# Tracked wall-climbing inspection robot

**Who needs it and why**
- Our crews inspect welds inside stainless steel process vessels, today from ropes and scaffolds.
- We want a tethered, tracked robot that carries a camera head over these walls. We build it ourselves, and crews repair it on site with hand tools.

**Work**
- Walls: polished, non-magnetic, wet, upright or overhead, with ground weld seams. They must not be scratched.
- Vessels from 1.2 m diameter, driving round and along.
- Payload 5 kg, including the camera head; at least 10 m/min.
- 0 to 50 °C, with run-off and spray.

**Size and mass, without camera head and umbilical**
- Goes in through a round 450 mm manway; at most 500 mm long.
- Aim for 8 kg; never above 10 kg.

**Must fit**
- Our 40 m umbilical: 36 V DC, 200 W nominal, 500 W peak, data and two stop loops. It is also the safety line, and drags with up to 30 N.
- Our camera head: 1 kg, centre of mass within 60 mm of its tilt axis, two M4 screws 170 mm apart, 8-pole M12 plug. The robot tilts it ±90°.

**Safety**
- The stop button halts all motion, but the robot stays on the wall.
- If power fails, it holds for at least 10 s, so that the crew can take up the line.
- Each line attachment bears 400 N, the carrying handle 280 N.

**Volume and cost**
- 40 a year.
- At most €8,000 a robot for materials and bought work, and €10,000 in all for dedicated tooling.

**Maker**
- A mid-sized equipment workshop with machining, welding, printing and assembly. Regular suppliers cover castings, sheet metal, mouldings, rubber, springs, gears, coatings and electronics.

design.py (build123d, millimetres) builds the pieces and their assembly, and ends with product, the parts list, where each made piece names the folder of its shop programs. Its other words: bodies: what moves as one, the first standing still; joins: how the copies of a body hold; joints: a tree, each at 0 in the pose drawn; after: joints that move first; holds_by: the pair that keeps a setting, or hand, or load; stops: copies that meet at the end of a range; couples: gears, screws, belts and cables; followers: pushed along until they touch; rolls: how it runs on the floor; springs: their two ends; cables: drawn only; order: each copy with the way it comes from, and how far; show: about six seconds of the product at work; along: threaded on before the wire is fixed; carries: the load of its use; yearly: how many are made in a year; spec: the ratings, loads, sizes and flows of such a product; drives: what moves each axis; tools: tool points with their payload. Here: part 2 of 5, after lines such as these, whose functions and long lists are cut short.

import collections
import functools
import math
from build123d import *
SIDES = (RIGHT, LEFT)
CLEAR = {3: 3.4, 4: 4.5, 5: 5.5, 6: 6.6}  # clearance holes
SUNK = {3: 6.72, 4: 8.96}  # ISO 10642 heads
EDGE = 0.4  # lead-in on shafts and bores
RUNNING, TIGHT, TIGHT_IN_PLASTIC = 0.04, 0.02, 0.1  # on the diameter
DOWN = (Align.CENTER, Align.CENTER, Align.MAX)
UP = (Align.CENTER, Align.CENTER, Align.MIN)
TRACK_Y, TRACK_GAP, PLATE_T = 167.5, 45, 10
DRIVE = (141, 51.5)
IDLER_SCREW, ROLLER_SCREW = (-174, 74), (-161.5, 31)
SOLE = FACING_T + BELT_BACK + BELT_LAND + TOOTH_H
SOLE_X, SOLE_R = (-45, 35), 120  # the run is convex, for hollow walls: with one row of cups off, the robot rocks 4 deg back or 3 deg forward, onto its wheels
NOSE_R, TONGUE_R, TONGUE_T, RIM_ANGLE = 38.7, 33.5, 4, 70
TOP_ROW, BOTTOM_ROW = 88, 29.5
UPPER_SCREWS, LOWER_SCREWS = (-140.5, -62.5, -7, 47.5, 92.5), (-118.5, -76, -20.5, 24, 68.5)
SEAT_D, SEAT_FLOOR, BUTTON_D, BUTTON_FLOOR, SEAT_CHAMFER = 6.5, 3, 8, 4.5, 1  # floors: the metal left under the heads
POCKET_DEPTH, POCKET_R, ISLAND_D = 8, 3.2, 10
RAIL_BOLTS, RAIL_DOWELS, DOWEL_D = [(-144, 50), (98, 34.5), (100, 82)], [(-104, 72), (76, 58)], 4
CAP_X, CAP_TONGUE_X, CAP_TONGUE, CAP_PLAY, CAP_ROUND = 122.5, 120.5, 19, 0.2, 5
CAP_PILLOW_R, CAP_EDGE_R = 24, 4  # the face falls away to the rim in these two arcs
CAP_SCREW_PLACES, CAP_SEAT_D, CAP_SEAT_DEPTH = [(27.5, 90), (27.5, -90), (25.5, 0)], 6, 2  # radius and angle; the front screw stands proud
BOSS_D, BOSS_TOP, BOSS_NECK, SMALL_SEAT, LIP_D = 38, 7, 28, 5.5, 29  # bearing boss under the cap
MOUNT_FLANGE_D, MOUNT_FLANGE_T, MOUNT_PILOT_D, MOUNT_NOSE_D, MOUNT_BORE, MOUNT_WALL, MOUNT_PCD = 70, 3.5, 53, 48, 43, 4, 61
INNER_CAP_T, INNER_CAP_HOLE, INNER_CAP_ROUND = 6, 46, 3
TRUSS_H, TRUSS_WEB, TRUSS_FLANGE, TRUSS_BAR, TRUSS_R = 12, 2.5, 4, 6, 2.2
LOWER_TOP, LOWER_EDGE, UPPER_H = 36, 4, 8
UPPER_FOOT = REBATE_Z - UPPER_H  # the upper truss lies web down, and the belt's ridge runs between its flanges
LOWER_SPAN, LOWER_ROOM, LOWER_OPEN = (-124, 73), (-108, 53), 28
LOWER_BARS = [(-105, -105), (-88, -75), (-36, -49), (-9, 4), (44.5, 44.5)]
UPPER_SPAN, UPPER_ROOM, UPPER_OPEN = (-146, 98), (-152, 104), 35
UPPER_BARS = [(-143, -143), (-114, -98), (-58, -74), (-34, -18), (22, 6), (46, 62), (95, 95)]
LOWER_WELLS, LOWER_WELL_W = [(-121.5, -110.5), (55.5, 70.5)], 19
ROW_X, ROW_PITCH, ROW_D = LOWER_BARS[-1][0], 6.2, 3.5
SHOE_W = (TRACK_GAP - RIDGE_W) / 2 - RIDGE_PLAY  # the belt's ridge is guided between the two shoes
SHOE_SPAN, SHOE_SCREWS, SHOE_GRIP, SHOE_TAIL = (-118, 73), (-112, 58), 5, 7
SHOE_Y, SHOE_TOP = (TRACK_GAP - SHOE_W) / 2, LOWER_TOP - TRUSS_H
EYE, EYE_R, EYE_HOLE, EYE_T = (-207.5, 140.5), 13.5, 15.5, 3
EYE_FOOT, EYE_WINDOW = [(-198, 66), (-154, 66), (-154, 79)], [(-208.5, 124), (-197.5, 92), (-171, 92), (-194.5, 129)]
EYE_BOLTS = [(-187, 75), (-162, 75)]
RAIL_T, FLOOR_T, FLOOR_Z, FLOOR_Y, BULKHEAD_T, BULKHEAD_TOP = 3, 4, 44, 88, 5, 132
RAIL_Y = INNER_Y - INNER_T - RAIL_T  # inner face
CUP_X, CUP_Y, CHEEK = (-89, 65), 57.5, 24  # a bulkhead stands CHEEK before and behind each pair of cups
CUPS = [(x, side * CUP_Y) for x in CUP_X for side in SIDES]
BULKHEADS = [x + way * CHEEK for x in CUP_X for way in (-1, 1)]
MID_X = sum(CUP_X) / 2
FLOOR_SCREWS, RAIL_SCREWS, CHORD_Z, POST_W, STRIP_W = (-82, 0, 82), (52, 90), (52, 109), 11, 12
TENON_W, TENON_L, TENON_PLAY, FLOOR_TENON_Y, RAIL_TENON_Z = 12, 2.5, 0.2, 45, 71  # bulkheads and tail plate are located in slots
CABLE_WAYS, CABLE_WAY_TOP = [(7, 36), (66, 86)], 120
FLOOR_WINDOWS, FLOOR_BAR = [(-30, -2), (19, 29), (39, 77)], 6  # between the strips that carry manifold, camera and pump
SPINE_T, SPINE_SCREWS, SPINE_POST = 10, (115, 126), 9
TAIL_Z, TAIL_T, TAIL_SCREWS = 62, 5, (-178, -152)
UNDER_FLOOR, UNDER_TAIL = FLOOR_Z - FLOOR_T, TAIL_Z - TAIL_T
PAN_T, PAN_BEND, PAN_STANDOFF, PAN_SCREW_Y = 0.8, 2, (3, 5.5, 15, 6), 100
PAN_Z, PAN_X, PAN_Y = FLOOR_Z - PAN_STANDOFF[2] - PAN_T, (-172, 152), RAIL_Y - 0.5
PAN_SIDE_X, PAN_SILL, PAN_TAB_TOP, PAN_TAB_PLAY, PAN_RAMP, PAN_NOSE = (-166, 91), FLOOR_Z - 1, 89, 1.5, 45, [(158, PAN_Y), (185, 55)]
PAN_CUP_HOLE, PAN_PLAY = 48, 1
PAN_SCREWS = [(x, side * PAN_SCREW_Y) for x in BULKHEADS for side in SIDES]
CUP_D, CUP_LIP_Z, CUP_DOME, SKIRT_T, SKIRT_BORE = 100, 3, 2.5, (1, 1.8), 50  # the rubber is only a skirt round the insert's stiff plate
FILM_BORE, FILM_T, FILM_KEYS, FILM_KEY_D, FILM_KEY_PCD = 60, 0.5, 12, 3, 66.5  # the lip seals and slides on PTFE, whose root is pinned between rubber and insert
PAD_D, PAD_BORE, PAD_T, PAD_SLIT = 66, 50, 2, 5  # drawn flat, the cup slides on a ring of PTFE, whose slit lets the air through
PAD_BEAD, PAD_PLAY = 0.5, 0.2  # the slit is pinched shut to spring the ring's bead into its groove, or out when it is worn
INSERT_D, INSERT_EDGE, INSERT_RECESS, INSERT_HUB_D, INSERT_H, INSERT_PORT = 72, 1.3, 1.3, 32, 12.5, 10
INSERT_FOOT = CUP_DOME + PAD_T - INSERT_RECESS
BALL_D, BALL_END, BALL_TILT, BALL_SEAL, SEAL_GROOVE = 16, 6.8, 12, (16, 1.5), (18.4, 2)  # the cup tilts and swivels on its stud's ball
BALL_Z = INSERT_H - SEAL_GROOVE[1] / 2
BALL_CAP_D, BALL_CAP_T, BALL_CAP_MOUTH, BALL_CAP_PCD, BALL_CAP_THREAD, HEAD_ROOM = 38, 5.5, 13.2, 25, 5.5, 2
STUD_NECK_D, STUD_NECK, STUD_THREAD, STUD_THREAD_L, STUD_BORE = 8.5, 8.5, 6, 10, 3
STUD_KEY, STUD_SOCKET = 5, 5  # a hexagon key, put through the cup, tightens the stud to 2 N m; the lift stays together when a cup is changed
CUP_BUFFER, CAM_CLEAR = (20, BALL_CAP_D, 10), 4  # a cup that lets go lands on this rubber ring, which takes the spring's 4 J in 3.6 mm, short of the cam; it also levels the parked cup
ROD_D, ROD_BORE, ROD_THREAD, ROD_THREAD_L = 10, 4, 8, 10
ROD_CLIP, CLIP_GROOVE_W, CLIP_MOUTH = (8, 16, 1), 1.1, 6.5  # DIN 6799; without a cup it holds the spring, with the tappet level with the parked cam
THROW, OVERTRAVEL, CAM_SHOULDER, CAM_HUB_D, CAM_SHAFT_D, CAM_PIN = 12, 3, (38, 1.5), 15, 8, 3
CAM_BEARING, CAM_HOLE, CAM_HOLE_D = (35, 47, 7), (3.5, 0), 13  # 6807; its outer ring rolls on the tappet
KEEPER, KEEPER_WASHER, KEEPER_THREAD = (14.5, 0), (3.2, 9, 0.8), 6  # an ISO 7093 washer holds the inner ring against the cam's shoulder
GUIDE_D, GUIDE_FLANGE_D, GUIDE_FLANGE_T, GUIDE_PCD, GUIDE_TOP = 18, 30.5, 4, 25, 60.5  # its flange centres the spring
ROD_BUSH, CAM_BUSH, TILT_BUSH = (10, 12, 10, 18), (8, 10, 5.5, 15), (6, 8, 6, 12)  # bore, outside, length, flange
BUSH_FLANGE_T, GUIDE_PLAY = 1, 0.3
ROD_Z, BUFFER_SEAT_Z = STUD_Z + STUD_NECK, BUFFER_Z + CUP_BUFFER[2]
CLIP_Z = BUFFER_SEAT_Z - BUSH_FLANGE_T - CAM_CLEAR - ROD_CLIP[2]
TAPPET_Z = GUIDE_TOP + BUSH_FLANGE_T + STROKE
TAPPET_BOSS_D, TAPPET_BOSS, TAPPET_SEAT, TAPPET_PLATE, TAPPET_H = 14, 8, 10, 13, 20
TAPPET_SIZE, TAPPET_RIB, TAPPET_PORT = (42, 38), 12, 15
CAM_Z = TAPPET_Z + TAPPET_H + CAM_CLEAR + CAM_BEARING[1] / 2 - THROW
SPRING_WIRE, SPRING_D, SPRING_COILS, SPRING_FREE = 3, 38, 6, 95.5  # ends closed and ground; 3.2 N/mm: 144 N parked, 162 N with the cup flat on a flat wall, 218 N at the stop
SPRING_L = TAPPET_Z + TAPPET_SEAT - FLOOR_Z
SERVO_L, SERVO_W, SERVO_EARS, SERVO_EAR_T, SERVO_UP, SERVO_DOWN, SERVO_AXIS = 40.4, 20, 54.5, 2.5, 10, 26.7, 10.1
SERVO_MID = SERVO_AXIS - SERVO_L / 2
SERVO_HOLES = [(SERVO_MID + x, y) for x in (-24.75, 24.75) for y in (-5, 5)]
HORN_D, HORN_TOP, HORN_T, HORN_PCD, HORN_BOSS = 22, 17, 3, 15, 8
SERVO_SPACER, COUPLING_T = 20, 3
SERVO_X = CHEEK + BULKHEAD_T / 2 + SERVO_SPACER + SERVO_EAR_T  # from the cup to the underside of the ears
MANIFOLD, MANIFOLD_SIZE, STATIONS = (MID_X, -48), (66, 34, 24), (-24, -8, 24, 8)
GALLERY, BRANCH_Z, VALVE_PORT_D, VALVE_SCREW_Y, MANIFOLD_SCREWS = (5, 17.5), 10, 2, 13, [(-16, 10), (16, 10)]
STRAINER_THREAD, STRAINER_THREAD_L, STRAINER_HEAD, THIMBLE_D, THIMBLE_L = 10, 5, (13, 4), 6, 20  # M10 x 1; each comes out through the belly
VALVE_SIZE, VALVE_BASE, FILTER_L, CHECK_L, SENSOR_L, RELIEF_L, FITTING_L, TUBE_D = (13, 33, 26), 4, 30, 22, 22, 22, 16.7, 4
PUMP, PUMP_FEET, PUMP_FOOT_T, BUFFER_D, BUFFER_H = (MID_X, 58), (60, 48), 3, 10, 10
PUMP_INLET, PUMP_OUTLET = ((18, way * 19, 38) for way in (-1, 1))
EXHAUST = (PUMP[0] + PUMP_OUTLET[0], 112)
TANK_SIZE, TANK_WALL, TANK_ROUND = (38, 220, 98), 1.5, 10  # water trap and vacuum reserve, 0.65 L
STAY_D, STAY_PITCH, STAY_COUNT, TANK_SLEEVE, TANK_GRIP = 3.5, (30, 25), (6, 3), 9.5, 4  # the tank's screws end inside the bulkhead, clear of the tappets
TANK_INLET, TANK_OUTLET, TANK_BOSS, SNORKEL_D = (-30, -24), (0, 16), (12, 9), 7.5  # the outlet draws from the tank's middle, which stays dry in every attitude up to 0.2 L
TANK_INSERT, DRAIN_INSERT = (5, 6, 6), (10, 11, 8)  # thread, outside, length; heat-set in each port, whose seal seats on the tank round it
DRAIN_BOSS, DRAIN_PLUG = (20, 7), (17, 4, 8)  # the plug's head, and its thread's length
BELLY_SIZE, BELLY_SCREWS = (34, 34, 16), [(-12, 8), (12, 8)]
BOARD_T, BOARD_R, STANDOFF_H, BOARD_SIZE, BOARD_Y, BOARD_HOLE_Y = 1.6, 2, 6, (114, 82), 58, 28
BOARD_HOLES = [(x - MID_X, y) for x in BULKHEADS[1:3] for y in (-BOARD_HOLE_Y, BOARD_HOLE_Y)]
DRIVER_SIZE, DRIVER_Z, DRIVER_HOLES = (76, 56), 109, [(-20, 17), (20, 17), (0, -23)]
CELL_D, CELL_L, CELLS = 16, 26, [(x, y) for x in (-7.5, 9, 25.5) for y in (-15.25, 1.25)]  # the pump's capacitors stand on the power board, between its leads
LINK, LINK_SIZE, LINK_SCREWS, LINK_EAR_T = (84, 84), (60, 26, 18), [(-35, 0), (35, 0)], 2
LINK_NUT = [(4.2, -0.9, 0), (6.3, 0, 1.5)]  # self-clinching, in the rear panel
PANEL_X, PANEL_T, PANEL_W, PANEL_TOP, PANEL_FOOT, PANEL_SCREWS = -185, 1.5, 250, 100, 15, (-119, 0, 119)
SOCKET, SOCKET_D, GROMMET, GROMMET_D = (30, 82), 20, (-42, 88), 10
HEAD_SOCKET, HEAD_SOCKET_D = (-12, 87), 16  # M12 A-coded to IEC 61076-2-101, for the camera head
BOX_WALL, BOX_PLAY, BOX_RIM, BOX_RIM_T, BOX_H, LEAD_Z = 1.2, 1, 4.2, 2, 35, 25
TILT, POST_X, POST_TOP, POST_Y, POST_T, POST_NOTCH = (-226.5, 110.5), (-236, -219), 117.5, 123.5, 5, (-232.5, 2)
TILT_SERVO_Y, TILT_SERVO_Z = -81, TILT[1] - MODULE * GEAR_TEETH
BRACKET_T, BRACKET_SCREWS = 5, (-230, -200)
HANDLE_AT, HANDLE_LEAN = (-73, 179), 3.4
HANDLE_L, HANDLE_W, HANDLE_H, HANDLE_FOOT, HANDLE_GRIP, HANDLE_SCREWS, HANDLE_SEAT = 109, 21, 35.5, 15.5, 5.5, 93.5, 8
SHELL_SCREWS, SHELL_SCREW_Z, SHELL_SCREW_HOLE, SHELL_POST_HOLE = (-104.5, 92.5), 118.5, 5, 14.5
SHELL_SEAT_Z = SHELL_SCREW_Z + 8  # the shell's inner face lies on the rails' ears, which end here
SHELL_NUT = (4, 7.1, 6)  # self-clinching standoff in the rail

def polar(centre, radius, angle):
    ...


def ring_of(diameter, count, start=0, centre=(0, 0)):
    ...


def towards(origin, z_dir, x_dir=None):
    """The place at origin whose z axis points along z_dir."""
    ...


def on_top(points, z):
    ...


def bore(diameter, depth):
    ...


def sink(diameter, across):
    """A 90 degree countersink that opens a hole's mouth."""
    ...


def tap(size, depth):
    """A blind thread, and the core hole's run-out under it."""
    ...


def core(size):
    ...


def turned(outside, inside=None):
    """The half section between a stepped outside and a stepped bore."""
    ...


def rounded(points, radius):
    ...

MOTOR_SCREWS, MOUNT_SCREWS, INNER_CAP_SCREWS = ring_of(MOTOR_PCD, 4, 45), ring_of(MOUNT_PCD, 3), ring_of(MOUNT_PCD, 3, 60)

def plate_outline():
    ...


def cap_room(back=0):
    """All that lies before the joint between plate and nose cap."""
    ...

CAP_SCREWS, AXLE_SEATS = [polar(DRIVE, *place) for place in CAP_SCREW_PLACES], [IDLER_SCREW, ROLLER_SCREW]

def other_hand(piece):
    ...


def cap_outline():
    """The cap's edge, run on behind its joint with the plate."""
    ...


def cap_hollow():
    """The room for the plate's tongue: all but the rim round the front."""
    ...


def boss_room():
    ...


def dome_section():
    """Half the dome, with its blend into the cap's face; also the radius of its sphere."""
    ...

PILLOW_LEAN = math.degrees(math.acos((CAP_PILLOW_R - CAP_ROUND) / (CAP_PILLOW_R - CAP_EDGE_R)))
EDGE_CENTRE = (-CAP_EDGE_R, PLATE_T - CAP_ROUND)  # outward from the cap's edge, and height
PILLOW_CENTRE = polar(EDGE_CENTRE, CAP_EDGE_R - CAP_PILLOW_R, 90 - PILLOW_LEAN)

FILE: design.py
def pillow_cutter():
    """What the two arcs take from the cap's edge, round the nose from its bottom to its top."""
    crown, meet, rim = polar(PILLOW_CENTRE, CAP_PILLOW_R, 90), polar(EDGE_CENTRE, CAP_EDGE_R, 90 - PILLOW_LEAN), polar(EDGE_CENTRE, CAP_EDGE_R, 0)
    nose = Wire([edge for edge in plate_outline().edges() if edge.bounding_box().max.X > CAP_X])
    start, along = nose @ 0, nose % 0
    out = along.cross(Axis.Z.direction) * math.copysign(1, along.cross(Axis.Z.direction).dot(start - DRIVE))
    with BuildPart() as cutter:
        with BuildSketch(Plane(start, out, out.cross(Axis.Z.direction))):
            with BuildLine():
                RadiusArc(crown, meet, CAP_PILLOW_R)
                RadiusArc(meet, rim, CAP_EDGE_R)
                Polyline(rim, (1, rim[1]), (1, PLATE_T + 1), (crown[0], PLATE_T + 1), crown)
            make_face()
        sweep(path=nose)
    return cutter.part


@functools.cache
def make_nose_cap_right():
    pillow = pillow_cutter()
    with BuildPart() as cap:
        extrude(cap_outline(), PLATE_T)
        add(pillow, mode=Mode.SUBTRACT)
        extrude(cap_room(CAP_PLAY), PLATE_T, mode=Mode.INTERSECT)
        revolve(Pos(*DRIVE) * dome_section()[0], Axis((*DRIVE, 0), (0, 0, 1)))
        extrude(cap_hollow(), TONGUE_T, mode=Mode.SUBTRACT)
        extrude(boss_room(), BOSS_TOP + CAP_PLAY, mode=Mode.SUBTRACT)
        with on_top(CAP_SCREWS, PLATE_T):
            bore(CLEAR[3], PLATE_T)
        with on_top(CAP_SCREWS[:2], PLATE_T):
            bore(CAP_SEAT_D, CAP_SEAT_DEPTH)
    return cap.part


def make_nose_cap_left():
    return other_hand(make_nose_cap_right())


INNER_CAP_STEPS = ([(2 * NOSE_R, CAP_PLAY, INNER_CAP_T)],
                   [(MOUNT_FLANGE_D + 2 * CAP_PLAY, CAP_PLAY, MOUNT_FLANGE_T), (INNER_CAP_HOLE, MOUNT_FLANGE_T, INNER_CAP_T)])


def make_inner_cap():
    with BuildPart() as cap:
        with on_top([(0, 0)], CAP_PLAY):
            Cylinder(NOSE_R, INNER_CAP_T - CAP_PLAY, align=UP)
        fillet(cap.edges().sort_by(Axis.Z)[-1], INNER_CAP_ROUND)
        revolve(turned([(4 * NOSE_R, CAP_PLAY, INNER_CAP_T)], INNER_CAP_STEPS[1]), Axis.Z, mode=Mode.INTERSECT)
        with on_top(INNER_CAP_SCREWS, INNER_CAP_T):
            bore(CLEAR[3], INNER_CAP_T)
    return cap.part


# ---------------------------------------------------------------- trusses, shoes and eyes

def truss_openings(bars, width):
    """The openings between neighbouring bars, each given by its x at the right and at the left chord."""
    half, bar = width / 2, TRUSS_BAR / 2
    return [rounded([(a[0] + bar, -half), (b[0] - bar, -half), (b[1] - bar, half), (a[1] + bar, half)], TRUSS_R) for a, b in zip(bars, bars[1:])]


def truss_room(room):
    return Pos(sum(room) / 2, 0) * RectangleRounded(room[1] - room[0], TRACK_GAP - 2 * TRUSS_FLANGE, POCKET_R)


def truss(span, height, room, bars, width, screws, drop):
    """A channel whose web, at z = 0, is cut away to a lattice."""
    hollow, openings = truss_room(room), truss_openings(bars, width)
    with BuildPart() as channel:
        with Locations((sum(span) / 2, 0, 0)):
            Box(span[1] - span[0], TRACK_GAP, height, align=DOWN)
        extrude(Pos(0, 0, -height) * hollow, height - TRUSS_WEB, mode=Mode.SUBTRACT)
        for opening in openings:
            extrude(opening, TRUSS_WEB, dir=(0, 0, -1), mode=Mode.SUBTRACT)
        with Locations(*[towards((x, side * TRACK_GAP / 2, -drop), (0, side, 0)) for x in screws for side in SIDES]):
            tap(3, TRUSS_THREAD)
    return channel.part


TRUSS_THREAD = 9
ROW_HOLES = [(ROW_X, k * ROW_PITCH) for k in range(-2, 3)]
SHOE_HOLES = [(x, side * SHOE_Y) for x in SHOE_SCREWS for side in SIDES]


def lower_wells():
    return [box_of(*span, -LOWER_WELL_W / 2, LOWER_WELL_W / 2, POCKET_R) for span in LOWER_WELLS]


def make_lower_truss():
    channel = truss(LOWER_SPAN, TRUSS_H, LOWER_ROOM, LOWER_BARS, LOWER_OPEN, LOWER_SCREWS, LOWER_TOP - BOTTOM_ROW)
    with BuildPart() as lower:
        add(channel)
        fillet([e for e in lower.edges().filter_by(Axis.X).group_by(Axis.Z)[-1] if abs(e.center().Y) > LOWER_OPEN / 2 + 1], LOWER_EDGE)
        for well in lower_wells():
            extrude(well, TRUSS_H, dir=(0, 0, -1), mode=Mode.SUBTRACT)
        with on_top(ROW_HOLES, 0):
            bore(ROW_D, TRUSS_WEB)
        with on_top(SHOE_HOLES, 0):
            bore(3, TRUSS_H)
    return lower.part


def make_upper_truss():
    return truss(UPPER_SPAN, UPPER_H, UPPER_ROOM, UPPER_BARS, UPPER_OPEN, UPPER_SCREWS, TOP_ROW - UPPER_FOOT)


def shoe_outline():
    (rear, front), (tail, toe_x), under = ((x, SOLE) for x in SOLE_X), SHOE_SPAN, SHOE_TOP - SHOE_TAIL
    heel = (rear[0] - math.sqrt(SOLE_R ** 2 - (SOLE + SOLE_R - under) ** 2), under)
    toe = (toe_x, SOLE + SOLE_R - math.sqrt(SOLE_R ** 2 - (toe_x - front[0]) ** 2))
    with BuildSketch() as outline:
        with BuildLine():
            Polyline(toe, (toe_x, SHOE_TOP), (tail, SHOE_TOP), (tail, under), heel)
            RadiusArc(heel, rear, -SOLE_R)
            Line(rear, front)
            RadiusArc(front, toe, -SOLE_R)
        make_face()
        fillet([outline.vertices().sort_by_distance(point)[0] for point in ((tail, under), toe)], TRUSS_R)
        fillet(outline.vertices().sort_by_distance(heel)[0], 10)
    return outline.sketch


def make_shoe():
    with BuildPart() as shoe:
        extrude(shoe_outline(), SHOE_W / 2, both=True)
        with Locations(*[towards((x, SHOE_TOP, 0), (0, 1, 0)) for x in SHOE_SCREWS]):
            bore(CLEAR[3], SHOE_TOP)
        with Locations(*[towards((x, SHOE_TOP - SHOE_GRIP, 0), (0, 1, 0)) for x in SHOE_SCREWS]):
            bore(SEAT_D, SHOE_TOP)
    return shoe.part


def eye_outline():
    def tangent(point, way):
        far, heading = math.dist(point, EYE), math.degrees(math.atan2(point[1] - EYE[1], point[0] - EYE[0]))
        return polar(EYE, EYE_R, heading + way * math.degrees(math.acos(EYE_R / far)))
    rear, front = tangent(EYE_FOOT[0], -1), tangent(EYE_FOOT[-1], 1)
    with BuildSketch() as outline:
        with BuildLine():
            Polyline(rear, *EYE_FOOT, front)
            ThreePointArc(front, polar(EYE, EYE_R, 110), rear)
        make_face()
        fillet([v for v in outline.vertices() if v.Y < 100], 5)
        add(rounded(EYE_WINDOW, 3), mode=Mode.SUBTRACT)
        with Locations(EYE):
            Circle(EYE_HOLE / 2, mode=Mode.SUBTRACT)
        with Locations(IDLER_SCREW):
            Circle(BUTTON_D / 2 + 1, mode=Mode.SUBTRACT)
        with Locations(*EYE_BOLTS):
            Circle(CLEAR[5] / 2, mode=Mode.SUBTRACT)
    return outline.sketch


def make_tether_eye():
    with BuildPart() as eye:
        extrude(eye_outline(), EYE_T / 2, both=True)
    return eye.part


# ---------------------------------------------------------------- chassis

def plate_from(outline, thickness, holes):
    """A flat piece on z = 0 with {diameter: points} through holes."""
    with BuildPart() as flat:
        extrude(outline, thickness, dir=(0, 0, 1))
        for diameter, points in holes.items():
            with on_top(points, thickness):
                bore(diameter, thickness)
    return flat.part


def box_of(x0, x1, y0, y1, radius=5):
    return rounded([(x0, y0), (x1, y0), (x1, y1), (x0, y1)], radius)


def tenons(places):
    """Each at a point of an edge, and standing out at an angle."""
    half = TENON_W / 2
    with Locations(*[Location(point, angle) for point, angle in places]):
        Polygon((0, -half), (TENON_L - 1, -half), (TENON_L, 1 - half), (TENON_L, half - 1), (TENON_L - 1, half), (0, half), align=None)


def mortises(points, width, height):
    with Locations(*points):
        Rectangle(width + TENON_PLAY, height + TENON_PLAY, mode=Mode.SUBTRACT)


def shifted(points, by):
    return [(x + by[0], y + by[1]) for x, y in points]


GUIDE_SCREWS = ring_of(GUIDE_PCD, 3, 90)
PUMP_SCREWS = [(x * PUMP_FEET[0] / 2, y * PUMP_FEET[1] / 2) for x in (-1, 1) for y in (-1, 1)]
FLOOR_TAPS = {3: shifted(PUMP_SCREWS, PUMP)}
STRAINERS = [(x, -GALLERY[0]) for x in STATIONS]
BELLY_CABLE = (MID_X, 9)


def floor_outline():
    x0, x1, x2, x3 = (x + way * FLOOR_BAR for x, way in zip(BULKHEADS, (-1, 1, -1, 1)))
    bay = MANIFOLD[1] - GALLERY[0] + STRAINER_HEAD[0] / 2 + 1
    with BuildSketch() as outline:
        add(rounded([(x0, -FLOOR_Y), (x1, -FLOOR_Y), (x1, bay), (x2, bay), (x2, -FLOOR_Y), (x3, -FLOOR_Y), (x3, FLOOR_Y), (x0, FLOOR_Y)], 5))
        for x in CUP_X:
            add(box_of(x + FLOOR_BAR - CHEEK, x + CHEEK - FLOOR_BAR, -34, 34), mode=Mode.SUBTRACT)
        for window in FLOOR_WINDOWS:
            add(box_of(x1, x2, *window, 4), mode=Mode.SUBTRACT)
        for diameter, points in ((GUIDE_D + GUIDE_PLAY, CUPS), (10, [BELLY_CABLE]), (CLEAR[4], shifted(MANIFOLD_SCREWS, MANIFOLD)),
                                 (CLEAR[3], [(x, y) for x in BULKHEADS for y in FLOOR_SCREWS] + shifted(BELLY_SCREWS, (MID_X, 0))
                                  + [point for cup in CUPS for point in shifted(GUIDE_SCREWS, cup)])):
            with Locations(*points):
                Circle(diameter / 2, mode=Mode.SUBTRACT)
        mortises([(x, side * FLOOR_TENON_Y) for x in BULKHEADS for side in SIDES], BULKHEAD_T, TENON_W)
    return outline.sketch


def make_floor_plate():
    return plate_from(floor_outline(), FLOOR_T, FLOOR_TAPS)


BULKHEAD_HOLES = {CAM_BUSH[1]: [(side * CUP_Y, CAM_Z) for side in SIDES], CLEAR[4]: [(0, z) for z in SPINE_SCREWS],
                  4: [(side * (CUP_Y - x), CAM_Z + y) for side in SIDES for x, y in SERVO_HOLES],
                  3: [(side * CUP_Y + x, DRIVER_Z + y) for side in SIDES for x, y in DRIVER_HOLES]}
BULKHEAD_EDGE_TAPS = ([((y, FLOOR_Z), (0, -1)) for y in (*FLOOR_SCREWS, -PAN_SCREW_Y, PAN_SCREW_Y)]
                      + [((side * RAIL_Y, z), (side, 0)) for side in SIDES for z in RAIL_SCREWS]
                      + [((side * BOARD_Y + y, BULKHEAD_TOP), (0, 1)) for side in SIDES for y in (-BOARD_HOLE_Y, BOARD_HOLE_Y)])
EDGE_THREAD = 8


def edge_taps(taps, thickness, size, depth):
    with Locations(*[towards((*point, thickness / 2), (*way, 0)) for point, way in taps]):
        tap(size, depth)


def bulkhead_outline():
    low, high = CHORD_Z
    shoulder, knee, post = (CUP_Y + 42, BULKHEAD_TOP), RAIL_SCREWS[1] + 6, RAIL_Y - POST_W
    half = [(RAIL_Y, FLOOR_Z), (RAIL_Y, knee), shoulder]
    window = [(CUP_Y + STRIP_W / 2, low), (post, low), (post, knee), (post - 14, high), (CUP_Y + STRIP_W / 2, high)]
    with BuildSketch() as outline:
        add(rounded(half + [(-y, z) for y, z in half[::-1]], 1))
        add(box_of(STRIP_W / 2 - CUP_Y, CUP_Y - STRIP_W / 2, low, high, 6), mode=Mode.SUBTRACT)
        for side in SIDES:
            add(rounded([(side * y, z) for y, z in window[::side]], 6), mode=Mode.SUBTRACT)
            for way in CABLE_WAYS:
                add(box_of(*sorted(side * y for y in way), high - 10, CABLE_WAY_TOP, 6), mode=Mode.SUBTRACT)
            tenons([((side * FLOOR_TENON_Y, FLOOR_Z), -90), ((side * RAIL_Y, RAIL_TENON_Z), 90 - 90 * side)])
    return outline.sketch


def make_bulkhead():
    with BuildPart() as bulkhead:
        add(plate_from(bulkhead_outline(), BULKHEAD_T, BULKHEAD_HOLES))
        edge_taps(BULKHEAD_EDGE_TAPS, BULKHEAD_T, 3, EDGE_THREAD)
    return bulkhead.part


RAIL_SUNK = [(x, z) for x in BULKHEADS for z in RAIL_SCREWS] + [(x, TAIL_Z - TAIL_T / 2) for x in TAIL_SCREWS]
RAIL_HOLES = {CLEAR[3]: RAIL_SUNK, SHELL_NUT[1]: [(x, SHELL_SCREW_Z) for x in SHELL_SCREWS], DOWEL_D + 0.1: RAIL_DOWELS[:1]}


def rail_outline():
    (rear, front), tail, nose = SHELL_SCREWS, EYE_BOLTS[0][0] - 6, DRIVE[0] - NOSE_R - 1
    top, ear, low = RAIL_SCREWS[1] + 5, SHELL_SEAT_Z, FLOOR_Z
    (x0, z0), (x1, z1) = RAIL_BOLTS[1:]
    lugs = [(x0 - 16, low), (x0 - 6, z0 - 6), (x0 + 6, z0 - 6), (x0 + 6, z0 + 6), (nose, low), (nose, z1 - 20), (x1 + 6, z1 - 4), (x1 + 6, z1 + 6), (nose, top)]
    with BuildSketch() as outline:
        add(rounded([(tail, 66), (tail + 8, 54), (RAIL_BOLTS[0][0] - 5, low), *lugs, (nose, ear), (front - 8, ear), (front - 14, top), (rear + 14, top),
                     (rear + 8, ear), (rear - 8, ear), (rear - 14, top), (rear - 27, 82), (tail, 82)], 3))
        mortises([(x, RAIL_TENON_Z) for x in BULKHEADS], BULKHEAD_T, TENON_W)
        mortises([(sum(TAIL_SCREWS) / 2, TAIL_Z - TAIL_T / 2)], TENON_W, TAIL_T)
        for points in ([(-57, 52), (-20, 52), (-4, 87), (-57, 87)], [(-11, 52), (33, 52), (33, 87), (5, 87)], [(49, 52), (68, 52), (68, 66), (81, 66), (81, 87), (49, 87)],
                       [(-105, 52), (-73, 52), (-73, 87), (-96, 87), (-96, 64), (-105, 64)]):
            add(rounded(points, 4), mode=Mode.SUBTRACT)
        with Locations(*RAIL_BOLTS, *EYE_BOLTS):
            Circle(CLEAR[5] / 2, mode=Mode.SUBTRACT)
        with Locations(IDLER_SCREW):  # for the key
            Circle(BUTTON_D / 2, mode=Mode.SUBTRACT)
        with Locations(RAIL_DOWELS[1]):
            SlotCenterToCenter(2, DOWEL_D + 0.2, mode=Mode.SUBTRACT)
    return outline.sketch


def make_rail_right():
    with BuildPart() as rail:
        add(plate_from(rail_outline(), RAIL_T, RAIL_HOLES))
        with on_top(RAIL_SUNK, RAIL_T):
            sink(CLEAR[3], SUNK[3])
    return rail.part


def make_rail_left():
    return other_hand(make_rail_right())


def under_handle(along, down):
    """(x, height) of a point given along the handle's base and under it."""
    return polar(polar(HANDLE_AT, along, HANDLE_LEAN), down, HANDLE_LEAN - 90)


SPINE_X = (BULKHEADS[1] + BULKHEAD_T / 2, BULKHEADS[2] - BULKHEAD_T / 2)
SPINE_TAPS = [((x, z), (way, 0)) for x, way in zip(SPINE_X, (-1, 1)) for z in SPINE_SCREWS]
HANDLE_TAPS = [(under_handle(way * HANDLE_SCREWS / 2, 0), polar((0, 0), 1, 90 + HANDLE_LEAN)) for way in (-1, 1)]
SPINE_THREAD, HANDLE_THREAD = 9, 14


def spine_outline():
    (x0, x1), low, half, post = SPINE_X, SPINE_SCREWS[0] - 5, HANDLE_SCREWS / 2, SPINE_POST / 2
    top = [under_handle(*point) for point in ((half + post, 12), (half + post, 0), (half - post, 0), (half - post, 10),
                                              (post - half, 10), (post - half, 0), (-half - post, 0), (-half - post, 22))]
    with BuildSketch() as outline:
        add(rounded([(x0, low), (x0 + 12, low), (x0 + 18, low + 14), (x1 - 18, low + 14), (x1 - 12, low), (x1, low), (x1, BULKHEAD_TOP + 2), *top, (x0, BULKHEAD_TOP + 4)], 0.5))
        add(rounded([(-50, 140), (-45, 140), (-38, 160), (-108, 157)], 2), mode=Mode.SUBTRACT)
        add(rounded([(-38, 132), (24, 132), (-20, 158), (-29, 158)], 2), mode=Mode.SUBTRACT)
    return outline.sketch


def make_handle_spine():
    with BuildPart() as spine:
        extrude(spine_outline(), SPINE_T, dir=(0, 0, 1))
        edge_taps(SPINE_TAPS, SPINE_T, 4, SPINE_THREAD)
        edge_taps(HANDLE_TAPS, SPINE_T, 6, HANDLE_THREAD)
    return spine.part


POST_SCREWS = (POST_X[0] + 4, POST_X[1] - 4)
BRACKET_Y = TILT_SERVO_Y + BRACKET_T / 2
PANEL_SCREW_X = PANEL_X + PANEL_FOOT - 4
TAIL_HOLES = {CLEAR[3]: [(x, side * (POST_Y + POST_T / 2)) for x in POST_SCREWS for side in SIDES] + [(x, BRACKET_Y) for x in BRACKET_SCREWS],
              3: [(PANEL_SCREW_X, y) for y in PANEL_SCREWS]}
TAIL_TAPS = [((x, side * RAIL_Y), (0, side)) for x in TAIL_SCREWS for side in SIDES]


def tail_outline():
    """A cross beam under the rear panel, an arm along each rail, and a seat for the servo's bracket."""
    rear, front, arm, inside = POST_X[0], TAIL_SCREWS[1] + 6, POST_Y + POST_T + 2, POST_Y - 3
    beam = (PANEL_X, PANEL_X + PANEL_FOOT)
    half = [(rear, arm), (TAIL_SCREWS[0] - 14, arm), (TAIL_SCREWS[0] - 6, RAIL_Y), (front, RAIL_Y), (front, inside), (beam[1], inside - 8)]
    with BuildSketch() as outline:
        add(rounded([(x, -y) for x, y in half] + half[::-1]
                    + [(rear, inside), (beam[0] - 20, inside - 2), (beam[0], inside - 14), (beam[0], BRACKET_Y + 6), (rear, BRACKET_Y + 6)], 2))
        add(box_of(rear + 8, beam[0] - 4, -inside, BRACKET_Y - 6), mode=Mode.SUBTRACT)
        tenons([((sum(TAIL_SCREWS) / 2, side * RAIL_Y), 90 * side) for side in SIDES])
    return outline.sketch


def make_tail_plate():
    with BuildPart() as tail:
        add(plate_from(tail_outline(), TAIL_T, TAIL_HOLES))
        edge_taps(TAIL_TAPS, TAIL_T, 3, EDGE_THREAD)
    return tail.part


PANEL_HOLES = [(SOCKET, SOCKET_D + 0.2), (HEAD_SOCKET, HEAD_SOCKET_D + 0.2), (GROMMET, GROMMET_D), *[(point, LINK_NUT[0][0]) for point in shifted(LINK_SCREWS, LINK)]]


def make_rear_panel():
    """Its bend's outer corner is the origin; the foot points to +x."""
    height = PANEL_TOP - TAIL_Z
    with BuildPart() as panel:
        with BuildSketch(Plane.XZ) as section:
            Polygon((0, 0), (PANEL_FOOT, 0), (PANEL_FOOT, PANEL_T), (PANEL_T, PANEL_T), (PANEL_T, height), (0, height), align=None)
            fillet(section.vertices().sort_by_distance((PANEL_T, PANEL_T))[0], PANEL_T)
            fillet(section.vertices().sort_by_distance((0, 0))[0], 2 * PANEL_T)
        extrude(amount=PANEL_W / 2, both=True)
        with on_top([(PANEL_SCREW_X - PANEL_X, y) for y in PANEL_SCREWS], PANEL_T):
            bore(CLEAR[3], PANEL_T)
        for (y, z), diameter in PANEL_HOLES:
            with Locations(towards((PANEL_T, y, z - TAIL_Z), (1, 0, 0))):
                bore(diameter, PANEL_T)
    return panel.part


TANK_X, TANK_Z = BULKHEADS[0] - (BULKHEAD_T + TANK_SIZE[0]) / 2, DRIVER_Z + DRIVER_HOLES[2][1]
PAN_FOLD = PAN_BEND + PAN_T


def pan_floor():
    """The flat between the pan's four bends."""
    x0, x1, y = PAN_X[0] + PAN_FOLD, PAN_X[1], PAN_Y - PAN_FOLD
    with BuildSketch() as floor:
        Polygon((x0, -y), (x1, -y), (x1, y), (x0, y), align=None)
        with Locations((MID_X, 0)):
            RectangleRounded(*(length + 2 * PAN_PLAY for length in BELLY_SIZE[:2]), 5, mode=Mode.SUBTRACT)
        for diameter, points in ((PAN_CUP_HOLE, CUPS), (STRAINER_HEAD[0] + 2 * PAN_PLAY, shifted(STRAINERS, MANIFOLD)), (DRAIN_BOSS[0] + 2 * PAN_PLAY, [(TANK_X, 0)]),
                                 (TUBE_D + PAN_PLAY, [EXHAUST]), (CLEAR[3], PAN_SCREWS)):
            with Locations(*points):
                Circle(diameter / 2, mode=Mode.SUBTRACT)
    return floor.sketch

def pan_flaps():
    """The place where each bend begins, with x pointing out, its angle, and the flap's corners: (how far beyond the bend, along the bend)."""
    (x0, x1), y, gap = PAN_SIDE_X, PAN_Y - PAN_FOLD, BULKHEAD_T / 2 + PAN_TAB_PLAY
    sill, tab, tail = (z - PAN_Z - PAN_FOLD for z in (PAN_SILL, PAN_TAB_TOP, UNDER_TAIL - PAN_PLAY))
    tabs = [corner for a, b in zip(BULKHEADS, BULKHEADS[1:]) for corner in ((sill, a + gap), (tab, a + gap), (tab, b - gap), (sill, b - gap))]
    nose = [(0, y)] + [((x - PAN_X[1]) / math.cos(math.radians(PAN_RAMP)) - PAN_FOLD, min(half, y)) for x, half in PAN_NOSE]
    return [(Pos(PAN_X[1], 0), PAN_RAMP, [(far, -half) for far, half in nose] + nose[::-1]),
            (Pos(PAN_X[0] + PAN_FOLD, 0) * Rot(0, 0, 180), 90, [(0, -y), (tail, -y), (tail, y), (0, y)]),
            *[(Pos(0, side * y) * Rot(0, 0, 90 * side), 90, [(far, -side * x) for far, x in [(0, x0), (sill, x0), *tabs, (sill, x1), (0, x1)][::-side]]) for side in SIDES]]


def make_belly_pan():
    """Its underside lies on z = 0; the side flaps' tabs stand between the bulkheads and cover the rails' windows."""
    with BuildPart() as pan:
        extrude(pan_floor(), PAN_T, dir=(0, 0, 1))
        for place, angle, corners in pan_flaps():
            hinge, (a, b) = place * Pos(0, 0, PAN_FOLD), (corners[0][1], corners[-1][1])
            with BuildSketch(Plane(place * Plane.YZ.location)):
                Polygon((a, 0), (b, 0), (b, PAN_T), (a, PAN_T), align=None)
            revolve(axis=hinge.y_axis.reverse(), revolution_arc=angle)
            with BuildSketch(Plane(hinge * Rot(0, -angle, 0) * Pos(0, 0, -PAN_FOLD))):
                Polygon(*corners, align=None)
            extrude(amount=PAN_T)
    return pan.part


# ---------------------------------------------------------------- suction cups and their lifts

SKIRT_SLOPE = 2 * (INSERT_FOOT + INSERT_EDGE) / (CUP_D - INSERT_D)
FILM_RISE = FILM_T * math.hypot(1, SKIRT_SLOPE)


def on_skirt(diameter, above=0):
    """(radius, z) on the cone of the film's underside, which the insert's rim follows; the lip lies on z = 0."""
    return diameter / 2, (CUP_D - diameter) / 2 * SKIRT_SLOPE + above


INSERT_TOP, SKIRT_TOP = on_skirt(FILM_BORE)[1], on_skirt(FILM_BORE, FILM_RISE + SKIRT_T[1])[1]
LIP_TOP = (CUP_D / 2 + SKIRT_T[0] * SKIRT_SLOPE, FILM_RISE + SKIRT_T[0])  # the rubber's rim is square to the cone
SKIRT_SECTION = [(SKIRT_BORE / 2, INSERT_TOP), on_skirt(FILM_BORE), on_skirt(CUP_D), on_skirt(CUP_D, FILM_RISE), LIP_TOP, (FILM_BORE / 2, SKIRT_TOP), (SKIRT_BORE / 2 + 0.2, SKIRT_TOP)]
INSERT_LINE = [(INSERT_D / 2, INSERT_FOOT), on_skirt(INSERT_D), on_skirt(FILM_BORE), (INSERT_HUB_D / 2, INSERT_TOP), (INSERT_HUB_D / 2, INSERT_H - EDGE), (INSERT_HUB_D / 2 - EDGE, INSERT_H)]
BALL_CAP_STEPS = [(BALL_CAP_D, INSERT_H, INSERT_H + BALL_CAP_T)]
BALL_CAP_SCREWS = ring_of(BALL_CAP_PCD, 3, 30)
FILM_HOLES = [Rot(0, 0, 360 * k / FILM_KEYS) * towards((FILM_KEY_PCD / 2, 0, on_skirt(FILM_KEY_PCD, FILM_RISE)[1]), (SKIRT_SLOPE, 0, 1), (0, 1, 0)) for k in range(FILM_KEYS)]


def skirt_blank():
    """The rubber with its film's room filled."""
    with BuildPart() as skirt:
        with BuildSketch(Plane.XZ):
            Polygon(*SKIRT_SECTION, align=None)
        revolve(axis=Axis.Z)
    return skirt.part


def make_lip_film():
    """Its back is sodium-etched and primed."""
    with BuildPart() as film:
        with BuildSketch(Plane.XZ):
            Polygon(on_skirt(FILM_BORE), on_skirt(CUP_D), on_skirt(CUP_D, FILM_RISE), on_skirt(FILM_BORE, FILM_RISE), align=None)
        revolve(axis=Axis.Z)
        with Locations(*FILM_HOLES):
            Cylinder(FILM_KEY_D / 2, 4 * FILM_T, mode=Mode.SUBTRACT)
    return film.part


def make_suction_cup():
    """Vulcanised on the primed insert and the film's etched and primed back, and through the film's holes."""
    film = make_lip_film()
    with BuildPart() as cup:
        add(skirt_blank())
        add(film, mode=Mode.SUBTRACT)
    return cup.part


PAD_LINE = [(PAD_D / 2 - EDGE, 0), (PAD_D / 2, EDGE), (PAD_D / 2, PAD_T - PAD_BEAD), (PAD_D / 2 + PAD_BEAD, PAD_T - PAD_BEAD), (PAD_D / 2 + PAD_BEAD, PAD_T)]
PAD_GROOVE = (PAD_D + 2 * PAD_BEAD + PAD_PLAY, PAD_BEAD + PAD_PLAY)


def make_glide_pad():
    with BuildPart() as pad:
        with BuildSketch(Plane.XZ):
            Polygon((PAD_BORE / 2, 0), *PAD_LINE, (PAD_BORE / 2, PAD_T), align=None)
        revolve(axis=Axis.Z)
        Box(PAD_SLIT, PAD_D, PAD_T, align=(Align.CENTER, Align.MIN, Align.MIN), mode=Mode.SUBTRACT)
    return pad.part


def insert_blank():
    with BuildPart() as blank:
        with BuildSketch(Plane.XZ):
            Polygon((0, INSERT_FOOT), *INSERT_LINE, (0, INSERT_H), align=None)
        revolve(axis=Axis.Z)
    return blank.part


def make_cup_insert():
    with BuildPart() as insert:
        add(insert_blank())
        with on_top([(0, 0)], INSERT_H):
            bore(*SEAL_GROOVE)
            bore(INSERT_PORT, INSERT_H)
        with Locations(towards((0, 0, INSERT_FOOT), (0, 0, -1))):
            bore(PAD_D + PAD_PLAY, INSERT_RECESS)
        with on_top([(0, 0)], INSERT_FOOT + INSERT_RECESS):
            bore(*PAD_GROOVE)
        with on_top([(0, 0)], BALL_Z):
            Sphere(BALL_D / 2, mode=Mode.SUBTRACT)
        with on_top(BALL_CAP_SCREWS, INSERT_H):
            tap(3, BALL_CAP_THREAD)
    return insert.part


def make_ball_cap():
    with BuildPart() as cap:
        revolve(turned(BALL_CAP_STEPS), Axis.Z)
        with on_top([(0, 0)], INSERT_H + BALL_CAP_T):
            bore(BALL_CAP_MOUTH, BALL_CAP_T)
        with on_top([(0, 0)], BALL_Z):
            Sphere(BALL_D / 2, mode=Mode.SUBTRACT)
        with on_top(BALL_CAP_SCREWS, INSERT_H + BALL_CAP_T):
            bore(CLEAR[3], BALL_CAP_T)
            bore(SEAT_D, HEAD_ROOM)
    return cap.part


def make_ball_seal():
    with BuildPart() as seal:
        Torus(sum(BALL_SEAL) / 2, BALL_SEAL[1] / 2)
    return seal.part


def make_cup_buffer():
    return sleeve(*CUP_BUFFER)


def make_buffer_seat():
    """It backs the buffer under the floor plate, round the guide's foot."""
    with BuildPart() as seat:
        Cylinder(CUP_BUFFER[1] / 2, UNDER_FLOOR - BUFFER_SEAT_Z, align=UP)
        Hole((GUIDE_D + GUIDE_PLAY) / 2)
        with on_top(GUIDE_SCREWS, 0):
            Hole(CLEAR[3] / 2)
        with BuildSketch():
            with PolarLocations(GUIDE_PCD / 4, len(GUIDE_SCREWS), 90):
                SlotCenterToCenter(GUIDE_PCD / 2, SEAT_D)
        extrude(amount=HEAD_ROOM, mode=Mode.SUBTRACT)
    return seat.part


STUD_BALL_R, STUD_RELIEF, STUD_RELIEF_D, STUD_PILOT, STUD_PILOT_L = BALL_D / 2 - RUNNING, 2, 4.7, STUD_KEY + 0.1, STUD_SOCKET + 2
STUD_STEPS = [(STUD_NECK_D, 0, STUD_NECK), (STUD_RELIEF_D, STUD_NECK, STUD_NECK + STUD_RELIEF), (STUD_THREAD, STUD_NECK + STUD_RELIEF, STUD_NECK + STUD_THREAD_L)]


def make_ball_stud():
    """About the middle of its ball."""
    with BuildPart() as stud:
        Sphere(STUD_BALL_R)
        split(bisect_by=Plane.XY.offset(-BALL_END))
        revolve(turned(STUD_STEPS), Axis.Z)
        with Locations(towards((0, 0, -BALL_END), (0, 0, -1))):
            bore(STUD_BORE, BALL_END + STUD_NECK + STUD_THREAD_L)
            bore(STUD_PILOT, STUD_PILOT_L)
        with on_top([(0, 0)], STUD_PILOT_L - BALL_END):
            Cone(STUD_PILOT / 2, 0, 0.3 * STUD_PILOT, align=UP, mode=Mode.SUBTRACT)
        extrude(key_socket(STUD_KEY, 0, -BALL_END), STUD_SOCKET, mode=Mode.SUBTRACT)
    return stud.part


ROD_L, ROD_RELIEF, ROD_RELIEF_D, ROD_SOCKET, ROD_GROOVE = TAPPET_Z - ROD_Z, 2.5, 6.3, STUD_THREAD_L + 2, (CLIP_Z - ROD_Z, CLIP_Z - ROD_Z + CLIP_GROOVE_W)
ROD_STEPS = [(ROD_D - RUNNING, 0, ROD_L), (ROD_RELIEF_D, ROD_L, ROD_L + ROD_RELIEF), (ROD_THREAD, ROD_L + ROD_RELIEF, ROD_L + ROD_THREAD_L)]


def make_cup_rod():
    with BuildPart() as rod:
        revolve(turned(ROD_STEPS), Axis.Z)
        with BuildSketch(Plane.XY.offset(ROD_GROOVE[0])):
            Circle(ROD_D)
            Circle(ROD_CLIP[0] / 2, mode=Mode.SUBTRACT)
        extrude(amount=CLIP_GROOVE_W, mode=Mode.SUBTRACT)
        with Locations(towards((0, 0, 0), (0, 0, -1))):
            bore(ROD_BORE, ROD_L + ROD_THREAD_L)
            tap(STUD_THREAD, ROD_SOCKET)
    return rod.part


def make_rod_clip():
    groove, outside, thickness = ROD_CLIP
    with BuildPart() as clip:
        with BuildSketch():
            Circle(outside / 2)
            Circle(groove / 2, mode=Mode.SUBTRACT)
            Rectangle(outside, CLIP_MOUTH, align=(Align.MIN, Align.CENTER), mode=Mode.SUBTRACT)
        extrude(amount=thickness)
    return clip.part


GUIDE_FOOT, GUIDE_HEAD = BUFFER_SEAT_Z - FLOOR_Z, GUIDE_TOP - FLOOR_Z
GUIDE_STEPS = ([(GUIDE_D, GUIDE_FOOT, 0), (GUIDE_FLANGE_D, 0, GUIDE_FLANGE_T), (GUIDE_D, GUIDE_FLANGE_T, GUIDE_HEAD)], [(ROD_BUSH[1], GUIDE_FOOT, GUIDE_HEAD)])


def make_rod_guide():
    with BuildPart() as guide:
        revolve(turned(*GUIDE_STEPS), Axis.Z)
        with on_top(GUIDE_SCREWS, GUIDE_FLANGE_T):
            bore(3, GUIDE_FLANGE_T)
    return guide.part


TAPPET_R, TAPPET_THREAD, TAPPET_ROOM, PORT_THREAD = 11, 12, 16, 6


def make_tappet():
    """Slides between two bulkheads, which keep it from turning; air leaves by the port on +y."""
    with BuildPart() as tappet:
        with BuildSketch(Plane.XY.offset(TAPPET_SEAT)):
            RectangleRounded(*TAPPET_SIZE, TAPPET_R)
        extrude(amount=TAPPET_PLATE - TAPPET_SEAT)
        with on_top([(0, 0)], TAPPET_PLATE):
            Box(TAPPET_RIB, TAPPET_SIZE[1], TAPPET_H - TAPPET_PLATE, align=UP)
        with on_top([(0, 0)], TAPPET_SEAT):
            Cylinder(GUIDE_FLANGE_D / 2, TAPPET_SEAT - TAPPET_BOSS, align=DOWN)
        Cylinder(TAPPET_BOSS_D / 2, TAPPET_BOSS, align=UP)
        with Locations(towards((0, 0, 0), (0, 0, -1))):
            bore(ROD_THREAD, TAPPET_THREAD)
            bore(core(ROD_THREAD), TAPPET_ROOM)
        with Locations(towards((0, TAPPET_SIZE[1] / 2, TAPPET_PORT), (0, 1, 0))):
            bore(5, PORT_THREAD)
            bore(core(5), TAPPET_SIZE[1] / 2 - 1)
    return tappet.part


def make_cup_spring():
    with BuildPart() as spring:
        Cylinder(SPRING_D / 2, SPRING_L, align=UP)
        Cylinder(SPRING_D / 2 - SPRING_WIRE, SPRING_L, align=UP, mode=Mode.SUBTRACT)
    return spring.part


CAM_HUB = (CAM_BEARING[2] / 2 + CAM_SHOULDER[1], CHEEK - BULKHEAD_T / 2 - BUSH_FLANGE_T - 0.5)
CAM_STEPS = [(CAM_BEARING[0] + TIGHT / 2, -CAM_BEARING[2] / 2, CAM_BEARING[2] / 2), (CAM_SHOULDER[0], CAM_BEARING[2] / 2, CAM_HUB[0] + 0.5),
             (2 * THROW + CAM_HUB_D + 1, CAM_HUB[0] + 0.5, CAM_HUB[1])]
CAM_PIN_AT = sum(CAM_HUB) / 2


def make_cam():
    """An eccentric, about its bearing's seat. Its hub runs up to the outer bush, and so keeps the shaft's horn on the servo's spline."""
    with BuildPart() as cam:
        revolve(turned(CAM_STEPS), Axis.Z)
        with BuildSketch(Plane.XY.offset(CAM_HUB[0])):
            Circle(CAM_STEPS[-1][0])
            with Locations((-THROW, 0)):
                Circle(CAM_HUB_D / 2, mode=Mode.SUBTRACT)
        extrude(amount=CAM_HUB[1], mode=Mode.SUBTRACT)
        with on_top([(-THROW, 0)], CAM_HUB[1]):
            bore(CAM_SHAFT_D, 2 * CAM_HUB[1])
        with on_top([CAM_HOLE], CAM_HUB[0]):
            bore(CAM_HOLE_D, 2 * CAM_HUB[0])
        with Locations(towards((-THROW, CAM_HUB_D / 2, CAM_PIN_AT), (0, 1, 0))):
            bore(CAM_PIN, CAM_HUB_D)
        with Locations(towards((*KEEPER, CAM_STEPS[0][1]), (0, 0, -1))):
            tap(3, KEEPER_THREAD)
    return cam.part


COUPLING_AT = SERVO_X - HORN_TOP
CAM_SHAFT_STEPS = [(CAM_SHAFT_D - RUNNING, 0.5 - CHEEK - BULKHEAD_T / 2, COUPLING_AT - COUPLING_T), (HORN_D, COUPLING_AT - COUPLING_T, COUPLING_AT)]
HORN_SCREWS, HORN_RECESS = ring_of(HORN_PCD, 2), 1.5


def make_cam_shaft():
    with BuildPart() as shaft:
        revolve(turned(CAM_SHAFT_STEPS), Axis.Z)
        with on_top([(0, 0)], COUPLING_AT):
            bore(HORN_BOSS + 0.1, HORN_RECESS)
        with on_top(HORN_SCREWS, COUPLING_AT):
            bore(CLEAR[3], COUPLING_T)
        with Locations(towards((0, CAM_SHAFT_D / 2, -CAM_PIN_AT), (0, 1, 0))):
            bore(CAM_PIN - TIGHT, CAM_SHAFT_D)
    return shaft.part


def make_servo():
    with BuildPart() as case:
        with BuildSketch(Plane.XY.offset(-SERVO_DOWN)):
            with Locations((SERVO_MID, 0)):
                RectangleRounded(SERVO_L, SERVO_W, 1)
        extrude(amount=SERVO_DOWN + SERVO_UP)
        with BuildSketch():
            with Locations((SERVO_MID, 0)):
                RectangleRounded(SERVO_EARS, SERVO_W, 1.6)
            with Locations(*SERVO_HOLES):
                Circle(2.2, mode=Mode.SUBTRACT)
        extrude(amount=SERVO_EAR_T)
        with on_top([(0, 0)], SERVO_UP):
            Cylinder(6.5, 1.6, align=UP)
        with on_top([(0, 0)], SERVO_UP + 1.6):
            bore(6, 8)
    return case.part


def make_servo_output():
    with BuildPart() as output:  # the 25-tooth spline with its horn
        revolve(turned([(5.9, SERVO_UP - 6.4, SERVO_UP + 2), (9, SERVO_UP + 2, HORN_TOP - HORN_T), (HORN_D, HORN_TOP - HORN_T, HORN_TOP), (HORN_BOSS, HORN_TOP, HORN_TOP + 1)]), Axis.Z)
        with on_top(HORN_SCREWS, HORN_TOP):
            bore(3, HORN_T)
    return output.part


def flanged_bush(size):
    d, outside, length, flange = size
    with BuildPart() as bush:
        revolve(turned([(outside, BUSH_FLANGE_T - length, 0), (flange, 0, BUSH_FLANGE_T)], [(d, BUSH_FLANGE_T - length, BUSH_FLANGE_T)]), Axis.Z)
    return bush.part


# ---------------------------------------------------------------- vacuum

VALVE_PORTS = (-GALLERY[0], GALLERY[0])
MANIFOLD_THREAD, VALVE_THREAD = 9, 7
PUMP_PORTS = [towards(PUMP_INLET, (0, -1, 0)), towards(PUMP_OUTLET, (0, 1, 0))]


def make_manifold():
    """A gallery along x joins the valves to the tank. Across each station a branch joins the cup's tube to its sensor, round a strainer."""
    length, width, height = MANIFOLD_SIZE
    with BuildPart() as block:
        Box(length, width, height, align=UP)
        ports = [towards((way * length / 2, *GALLERY), (way, 0, 0)) for way in (-1, 1)]
        with Locations(*ports):
            bore(5, PORT_THREAD)
            bore(core(5), length / 2)
        with Locations(*[towards((x, way * width / 2, BRANCH_Z), (0, way, 0)) for x in STATIONS for way in (-1, 1)]):
            bore(5, PORT_THREAD)
            bore(core(5), width / 2)
        with Locations(*[towards((x, y, 0), (0, 0, -1)) for x, y in STRAINERS]):
            bore(STRAINER_THREAD, STRAINER_THREAD_L + 2)
            bore(STRAINER_THREAD - 1, THIMBLE_L)
        for y, z in zip(VALVE_PORTS, (THIMBLE_L, GALLERY[1])):
            with on_top([(x, y) for x in STATIONS], height):
                bore(VALVE_PORT_D, height - z)
        with on_top([(x, way * VALVE_SCREW_Y) for x in STATIONS for way in (-1, 1)], height):
            tap(3, VALVE_THREAD)
        with Locations(*[towards((x, y, 0), (0, 0, -1)) for x, y in MANIFOLD_SCREWS]):
            tap(4, MANIFOLD_THREAD)
    return block.part


def make_strainer():
    head, height = STRAINER_HEAD
    with BuildPart() as strainer:
        revolve(turned([(head, -height, 0), (STRAINER_THREAD, 0, STRAINER_THREAD_L), (THIMBLE_D, STRAINER_THREAD_L, THIMBLE_L)]), Axis.Z)
        with on_top([(0, 0)], THIMBLE_L):
            bore(THIMBLE_D - 1.5, THIMBLE_L - STRAINER_THREAD_L)
        with Locations(*[Pos(0, 0, STRAINER_THREAD_L + 1) * Rot(0, 0, turn) for turn in (0, 90)]):
            Box(THIMBLE_D, 2.5, THIMBLE_L - STRAINER_THREAD_L - 3, align=UP, mode=Mode.SUBTRACT)
        extrude(key_socket(5, 0, -height), height, mode=Mode.SUBTRACT)
    return strainer.part


TANK_SCREWS, TANK_FACE, DRAIN_Z = [(side * CUP_Y, 0) for side in SIDES], TANK_SIZE[0] / 2, -TANK_SIZE[2] / 2 - DRAIN_BOSS[1]


def on_tank(point, depth=0):
    """On the tank's front face at (y, z), or so deep behind it, looking out."""
    return towards((TANK_FACE - depth, *point), (1, 0, 0))


def tank_body(wall):
    """All that lies inside the tank's outer skin (wall 0) or its inner skin."""
    depth, width, height = (length - 2 * wall for length in TANK_SIZE)
    with BuildPart() as body:
        with BuildSketch(Plane.XZ):
            SlotOverall(height, depth, rotation=90)
        extrude(amount=width / 2, both=True)
        fillet([edge for face in body.faces().filter_by(Axis.Y) for edge in face.edges()], TANK_ROUND - wall)
    return body.part


def make_trap_tank():
    """About its middle. Stays keep its flat sides apart, and two sleeves pass its screws."""
    outside, inside, (boss_d, boss_l) = tank_body(0), tank_body(TANK_WALL), TANK_BOSS
    with BuildPart() as tank:
        add(outside)
        with on_top([(0, 0)], DRAIN_Z):
            Cylinder(DRAIN_BOSS[0] / 2, TANK_FACE, align=UP)
        add(inside, mode=Mode.SUBTRACT)
        with BuildSketch(Plane.YZ):
            with GridLocations(*STAY_PITCH, *STAY_COUNT):
                Circle(STAY_D / 2)
            with Locations(*TANK_SCREWS):
                Circle(TANK_SLEEVE / 2)
            with Locations(TANK_OUTLET):
                Circle(SNORKEL_D / 2 + 0.5)
        extrude(amount=TANK_FACE, both=True)
        Cylinder(SNORKEL_D / 2, TANK_OUTLET[1], align=UP)
        with Locations(on_tank(TANK_INLET), on_tank(TANK_OUTLET)):
            Cylinder(boss_d / 2, boss_l, align=DOWN)
            bore(*TANK_INSERT[1:])
            bore(core(5), TANK_FACE + SNORKEL_D / 2)
        Cylinder(TUBE_D / 2, TANK_OUTLET[1], align=UP, mode=Mode.SUBTRACT)
        with Locations(*[on_tank(point) for point in TANK_SCREWS]):
            bore(CLEAR[3], TANK_GRIP)
        with Locations(*[on_tank(point, TANK_GRIP) for point in TANK_SCREWS]):
            bore(SEAT_D, TANK_SIZE[0])
        with Locations(towards((0, 0, DRAIN_Z), (0, 0, -1))):
            bore(DRAIN_INSERT[1], TANK_FACE)
    return tank.part


def heat_set_insert(inside, outside, length):
    with BuildPart() as insert:
        Cylinder(outside / 2, length, align=DOWN)
        bore(inside, length)
    return insert.part


def make_drain_plug():
    head, height, length = DRAIN_PLUG
    with BuildPart() as plug:
        revolve(turned([(DRAIN_INSERT[0], -length, 0), (head, 0, height)]), Axis.Z)
        extrude(key_socket(5, height, height), height, mode=Mode.SUBTRACT)
    return plug.part


def make_vacuum_valve():
    width, length, height = VALVE_SIZE
    with BuildPart() as valve:
        Box(width, length, VALVE_BASE, align=UP)
        with BuildSketch():
            RectangleRounded(width, 18, 2)
        extrude(amount=height)
        with on_top([(0, way * VALVE_SCREW_Y) for way in (-1, 1)], VALVE_BASE):
            bore(CLEAR[3], VALVE_BASE)
        with on_top([(0, y) for y in VALVE_PORTS], 7):
            bore(VALVE_PORT_D, 7)
        with Locations((0, 0, 7)):
            Box(3, 2 * GALLERY[0] + 3, 3, mode=Mode.SUBTRACT)
    return valve.part


def port_part(diameter, length, tube):
    """A fitting with an M5 stud and a hexagon; a push-in socket for the tube, or a blind sensing hole."""
    with BuildPart() as part:
        revolve(turned([(5, -4, 0), (diameter, 0, length - 2.2), (8, length - 2.2, length)]), Axis.Z)
        with BuildSketch():
            RegularPolygon(5, 6, major_radius=False)
        extrude(amount=4)
        with on_top([(0, 0)], length if tube else 4):
            bore(2.5, length + 4)
            if tube:
                bore(TUBE_D + 0.2, 13)
    return part.part


def make_vacuum_pump():
    length, width = PUMP_FEET
    with BuildPart() as pump:
        with BuildSketch():
            RectangleRounded(length + 10, width + 10, 4)
            with Locations(*PUMP_SCREWS):
                Circle(CLEAR[3] / 2, mode=Mode.SUBTRACT)
        extrude(amount=PUMP_FOOT_T)
        with BuildSketch():
            with Locations((PUMP_INLET[0], 0)):
                RectangleRounded(38, 2 * PUMP_OUTLET[1], 5)
        extrude(amount=PUMP_INLET[2] + 8)
        with Locations(towards((0, 0, 20), (-1, 0, 0))):
            Cylinder(17.5, 38, align=UP)
        with Locations(*PUMP_PORTS):
            bore(5, PORT_THREAD)
            bore(3, PUMP_OUTLET[1])
    return pump.part


def make_pump_buffer():
    with BuildPart() as buffer:
        Cylinder(BUFFER_D / 2, BUFFER_H, align=UP)
        Cylinder(1.5, FLOOR_T, align=DOWN)
        with on_top([(0, 0)], BUFFER_H):
            bore(3, 5)
    return buffer.part


# ---------------------------------------------------------------- electrics

def board(size, holes):
    with BuildPart() as bare:
        with BuildSketch():
            RectangleRounded(*size, BOARD_R)
            with Locations(*holes):
                Circle(1.6, mode=Mode.SUBTRACT)
        extrude(amount=BOARD_T)
    return bare.part


def make_power_board():
    return board(BOARD_SIZE, BOARD_HOLES)


def make_controller_board():
    return board(BOARD_SIZE, BOARD_HOLES)


def make_motor_driver_board():
    return board(DRIVER_SIZE, DRIVER_HOLES)


def make_pump_capacitor():
    with BuildPart() as capacitor:
        Cylinder(CELL_D / 2, CELL_L, align=UP)
    return capacitor.part


def standoff(size, flats, length, stud):
    with BuildPart() as post:
        with BuildSketch():
            RegularPolygon(flats / 2, 6, major_radius=False)
        extrude(amount=length)
        Cylinder(size / 2, stud, align=DOWN)
        with on_top([(0, 0)], length):
            bore(size, min(stud, length - 1.5))
    return post.part


def box_outline(size, grow):
    """The room round a board, grown all round."""
    with BuildSketch() as outline:
        RectangleRounded(*(length + 2 * (BOX_PLAY + grow) for length in size), BOARD_R + BOX_PLAY + grow)
    return outline.sketch


def on_wall(size, facing, along=0):
    """The place on a box's inner face whose x axis points out."""
    return Rot(0, 0, facing) * Pos(size[facing // 90 % 2] / 2 + BOX_PLAY, along)
